**Hand-over after the customer visit: crucible for 200 mm silicon crystals**

The customer pulls single crystals of silicon and scraps one crucible per furnace run. They want an opaque quartz crucible for their existing 24 inch pullers, 10,000 a year.

**Fit.** It lies loose in a graphite susceptor, lowered in from above.
- Susceptor bore: 618 mm. Cold clearance: 1 to 4 mm a side.
- Seat: a spherical dish of 610 mm radius, running into the bore through a tangent corner of 127 mm radius.
- Cold gap under the dish: 4 mm at most.
- Height above the seat's lowest point: 500 mm at most.
- Empty mass: 35 kg at most, for the padded lifter.

**Duty.**
- 140 kg of silicon chunks, stacked by hand in one loading.
- One run from room temperature to 1,500 °C, in argon at 25 mbar, the same inside and out.
- Turned by the susceptor at up to 15 rpm.
- At least 150 mm from the melt to the rim, while turning.

**Melt and crystal.**
- The melt eats up to 2 mm off the inside during a run. No bubble may be opened by this, because the splinters spoil the crystal.
- At least 5 mm of wall must be left everywhere at the end, and the crucible must not leak during the run.
- The heater stands around the outside. The customer wants the melt warmed evenly all round.
- Nothing may reach the melt that contaminates silicon.

**Handling.** Gloved hands and the lifter touch it, and it stands upside down on an inspection table. The rim must not shed chips. It arrives clean and bagged, ready to load.

It may crack when the leftover silicon freezes; the customer expects that.

---

## What one run does to the crucible

The charge weighs 140 × 9.81 = 1,373 N. Molten, at about 2.55 kg/L, it fills 140 / 2.55 = 55 L. As solid silicon it is 140 / 2.33 = 60 L, but chunks leave gaps, so loading needs far more room than melting does.

At 1,500 °C quartz glass is soft, and the graphite must carry the load. The crucible then has three jobs: seal the melt in, give it nothing harmful, and spread the heat. Equal gas pressure on both sides adds no load.

## The seat settles the outside

The susceptor leaves little choice below the rim. The underside takes the same 610 mm sphere and 127 mm corner, each tangent to the next face, so that the softening glass has little distance to settle.

An outside diameter of 613 ±3 mm in the 618 mm bore leaves 1 to 4 mm a side. Dish and corner are held to ±1.5 mm in form. A high spot and a low spot on the dish can then differ by 3 mm, inside the 4 mm allowed under it.

No lug or key is needed. Weight and friction hold the crucible and turn it with the susceptor.

## Height: the chunks ask for more than the melt

With an 11 mm wall the bore is 591 mm, and each 10 mm of height holds 2.74 L.

| Height | Volume to the brim | Share that must be solid silicon | Melt to rim, at rest | Result |
| --- | --- | --- | --- | --- |
| 400 mm | 94 L | 64% | 144 mm | Too little freeboard, very tight stacking |
| **445 mm** | **107 L** | **56%** | **189 mm** | **Chosen** |
| 490 mm | 119 L | 50% | 234 mm | Easy to load, but 2 kg more glass scrapped each run |

The 445 mm height still asks for careful stacking, with small pieces between large ones. I chose it to save glass on a vessel that is used once. With the thickest wall, smallest diameter and least height, only about 102 L is left and the share rises to 60 / 102 = 59%. Whether the customer's chunks can be stacked that tightly is still open. If they can't, the crucible must be made taller before release; 490 mm would still fit under the 500 mm limit.

## Wall: what is left after the melt has eaten

A blown glass wall this wide needs a generous limit, and I allow ±3 mm. The thinnest place therefore decides.

| Nominal wall | Thinnest place after losing 2 mm | Empty mass | Result |
| --- | --- | --- | --- |
| 8 mm | 3 mm | about 17 kg | Below the 5 mm asked |
| **11 mm** | **6 mm** | **23 kg** | **Chosen** |
| 18 mm | 13 mm | about 37 kg | Too heavy for the lifter |

The mass comes from 10.6 L of glass × 2.2 kg/L = 23 kg.

The corner is the hottest place, so it gets more. An inside corner radius of 116 mm would keep the wall at 11 mm; 121 mm thickens it to 12 mm, and the change is gradual.

The melt is about 245 mm deep and presses with 2,550 × 9.81 × 0.245 = 6.1 kPa at the bottom. Put on the side with 6 mm left, that gives 0.0061 × 295.5 / 6 = 0.3 MPa. This is small, but hot glass creeps, so the crucible still relies on the susceptor.

## Bubbles that help outside and harm inside

Bubbles scatter the heater's radiation and even out the heat. The same bubbles shed splinters when the melt opens them.

| Wall | Heat | Melt face | Result |
| --- | --- | --- | --- |
| Opaque throughout | Scattered | Bubbles open as soon as the glass dissolves | Spoils the crystal |
| Clear throughout | Passes almost straight through | Clean | Uneven warming |
| **Clear inside, opaque outside, fused together** | **Scattered** | **Clean** | **Chosen** |

The clear lining is 6 mm of the 11 mm. Its share is held between 40 and 60% of the wall. At the worst place that is 0.4 × 8 = 3.2 mm, so 1.2 mm remains after the melt has taken 2 mm. The opaque layer also keeps at least 3.2 mm there.

Both layers are silica of 99.99%. Being the same glass, they expand alike and fuse into one body without a joint to leak. A separate liner would leave a gap that hinders heat and can trap dirt.

## Getting two layers into one body

| Piece | Material | Process | What it asks of the shape |
| --- | --- | --- | --- |
| Crucible, 1 off | Quartz glass, clear inside and opaque outside | Two tubes closed, fused and blown into a former on a glass lathe; cut, annealed, matted, ground, bevelled, washed | A body of revolution, an open top, large tangent radii, a nearly even wall |

The clear tube is closed first, by itself, so that no opaque glass enters its seal. The opaque tube is closed over it. The gap between them is pumped out, and the two are fused and blown into a split graphite former, which sets the outside.

Widening thins the tubes predictably. A clear tube of 370 mm diameter and 10 mm wall has a mean diameter of 360 mm; at a mean of 597 mm its wall becomes 360 × 10 / 597 = 6.0 mm.

The real alternative is to melt quartz sand with an arc inside a spinning mould. It suits this shape and yearly volume well, but needs a dedicated fusing station. The lathe route starts from a lining that is already bubble-free. Its weakness is output: 10,000 a year is 40 each working day over 250 days, all of them large, slow pieces. The shape suits either route, and arc fusing should be compared before the volume is committed.

## A rim that does not chip

The side is formed over length and cut by a diamond disc, which gives a flat rim without relying on the blown edge. Both edges then get a 0.6 mm bevel. A flat ring 9.8 mm wide remains for the crucible to stand on upside down.

The outside is matted with a diamond belt. Below its bevel, the inside keeps its fire-glazed surface and is never ground. There is no coating, printed mark or crevice to carry dirt into the furnace.

## Bought material and order of work

The clear and opaque quartz tubes are bought. There are no fasteners or seals.

1. Close, fuse and blow the tubes.
2. Cut to height and anneal.
3. Matt the outside, grind the rim and bevel it.
4. Inspect the wall by ultrasound, the lining by optical depth gauge, and the seat by template.
5. Acid wash, rinse, dry and bag.
6. At the puller, unbag it, lower it into the susceptor and only then load it.

The last point matters: on a flat bench the round bottom rocks.

## Check against the brief

| Target | Verdict |
| --- | --- |
| 1 to 4 mm clearance a side | Met: 1 to 4 mm over the diameter's limits, with the crucible centred |
| Gap under the dish, 4 mm at most | Met: about 3 mm at the limits of form |
| Height, 500 mm at most | Met: about 450 mm at most, which is 447 mm of crucible and the gap under the dish |
| Mass, 35 kg at most | Met: 23 kg; about 30 kg if the wall were 14 mm everywhere |
| 140 kg in one loading | To be tested with the customer's chunks; 56% of the space must be solid, 59% at the worst limits, or the height must grow |
| 150 mm from melt to rim, turning | Met: about 170 mm with the thickest wall, smallest diameter and 15 rpm |
| No bubble opened by 2 mm of loss | To be tested in a furnace; the limits leave 1.2 mm of lining at the thinnest |
| 5 mm of wall left | Met: 6 mm at the thinnest |
| No leak in one run to 1,500 °C | To be tested in a furnace |
| Even warming | To be tested |
| Nothing that contaminates silicon | To be tested by analysis of the glass and the washed surface |
| No chips from the rim | To be tested; both edges are bevelled |
| Clean and bagged | To be tested with the same analysis; washing and bagging end the work before dispatch |
| 10,000 a year | To be tested; lathe capacity is the weak spot. Not costed |

Two more points need proof on the first pieces: that the layers fuse without trapped gas, and that the corner really comes out thickest.

design.py (build123d, millimetres) builds the pieces and their assembly, and ends with product, the parts list, where each made piece names the folder of its shop programs. Its other words: bodies: what moves as one, the first standing still; order: each copy with the way it comes from, and how far; stands: false if it is held, hung or bolted down; mounted: what a wall, door or bench holds; part_of: the larger machine; carries: the load of its use; yearly: how many are made in a year; spec: the ratings, loads, sizes and flows of such a product; tolerances: datums, sizes and fits that matter, by piece.

FILE: design.py
"""Opaque quartz crucible, 24 inch: it holds the melt from which a 200 mm silicon crystal is pulled."""
from build123d import *


# Side, corner and dish sit in the puller's graphite susceptor for 24 inch crucibles.
OUTER_D = 613
HEIGHT = 445
CORNER_R = 127
DISH_R = 610  # spherical underside
WALL = 11
BOTTOM_WALL = 11
INNER_CORNER_R = 121  # thickens the corner, the hottest place, to 12
LINING = 6  # clear, bubble-free part of the wall, of which the melt dissolves 2; the rest is opaque
LINING_SHARE = [0.4, 0.6]  # of the wall, least and most
RIM_BEVEL = 0.6  # on both edges, against chipping

# Limits, plus or minus
OUTER_D_BAND = 3
HEIGHT_BAND = 2
WALL_BAND = 3  # side, corner and bottom
SEAT_BAND = 1.5  # form of dish and corner, square to the face

OUTER_R = OUTER_D / 2
BORE_R = OUTER_R - WALL
OUTSIDE = (OUTER_R, DISH_R, CORNER_R)
INSIDE = (BORE_R, DISH_R - BOTTOM_WALL, INNER_CORNER_R)

CHARGE_KG = 140  # silicon, 55 litres when molten
SERVICE_C = [20, 1500]  # for one run; when hot the glass is soft and the susceptor bears the load


def cup_section(radius, dish_r, corner_r):
    """Half section of a cup: a spherical dish, a tangent corner and a straight side."""
    with BuildSketch(mode=Mode.PRIVATE) as section:
        with Locations((0, HEIGHT)):
            Rectangle(radius, dish_r, align=(Align.MIN, Align.MAX))
        with Locations((0, DISH_R)):
            Circle(dish_r, mode=Mode.INTERSECT)
        fillet(section.vertices().group_by(Axis.X)[-1].sort_by(Axis.Y)[0], corner_r)
    return section.sketch


def make_crucible():
    """Opaque shell and clear lining, fused into one seamless body with a flat, bevelled rim."""
    with BuildPart() as crucible:
        with BuildSketch(Plane.XZ):
            add(cup_section(*OUTSIDE))
            add(cup_section(*INSIDE), mode=Mode.SUBTRACT)
        revolve(axis=Axis.Z)
        chamfer(crucible.edges().group_by(Axis.Z)[-1], RIM_BEVEL)
    return crucible.part


if __name__ == "__main__":
    assembly = Compound(children=[
        Location((0, 0, 0)) * make_crucible(),  # Crucible-1
    ])

product = {
    "name": "Opaque quartz crucible, 24 inch",
    "yearly": 10000,
    "part_of": "Czochralski silicon crystal puller",
    "pieces": {
        "Crucible": {"folder": "crucible", "material": "quartz glass",
                     "finish": "#bdbab2 matt opaque silica", "inside": "#b5b3af glossy silica"},
    },
    "bodies": {"crucible": ["Crucible-1"]},
    "order": [{"put": ["Crucible-1"]}],
    # Empty, it stands on its dish, rocks and rights itself. It is charged only in the puller's susceptor,
    # where it lies unfastened, held by weight and friction
    "stands": False,
    "mounted": ["Crucible-1"],
    "carries": [{"on": ["Crucible-1"], "newtons": round(CHARGE_KG * 9.81)}],
    "tolerances": {"Crucible": {
        "datums": [[BORE_R + WALL / 2, 0, HEIGHT], [OUTER_R, 0, HEIGHT / 2]],  # rim, side
        "features": [{"at": [OUTER_R, 0, HEIGHT / 2], "size": [-OUTER_D_BAND, OUTER_D_BAND]},
                     {"at": [BORE_R + WALL / 2, 0, HEIGHT], "place": HEIGHT_BAND}],  # from the dish's lowest point
        "profile": {"dish": SEAT_BAND, "corner": SEAT_BAND},  # by template and feeler
        "wall": [-WALL_BAND, WALL_BAND],  # by ultrasound
        "lining_share": LINING_SHARE,  # by optical depth gauge
    }},
    "spec": {
        "size": [OUTER_D, OUTER_D, HEIGHT],
        "grams": 23000,
        "mates": [["Crucible-1", "24 inch graphite susceptor", [0, 0, 0], [0, 0, -1]]],
        "vacuum": ["Crucible-1"],  # no vacuum wall: the same argon pressure acts on both its sides
        "mbar": 25,
        "wetted": ["Crucible-1"],
        "meets": ["molten silicon", "SiO vapour", "argon", "graphite"],
        "range_c": SERVICE_C,
        "celsius": SERVICE_C,
        "wafer": 200,  # the size that is cut from the crystal; no wafer touches the crucible
        "rpm": 15,  # at most, turned by the puller's pedestal
    },
}
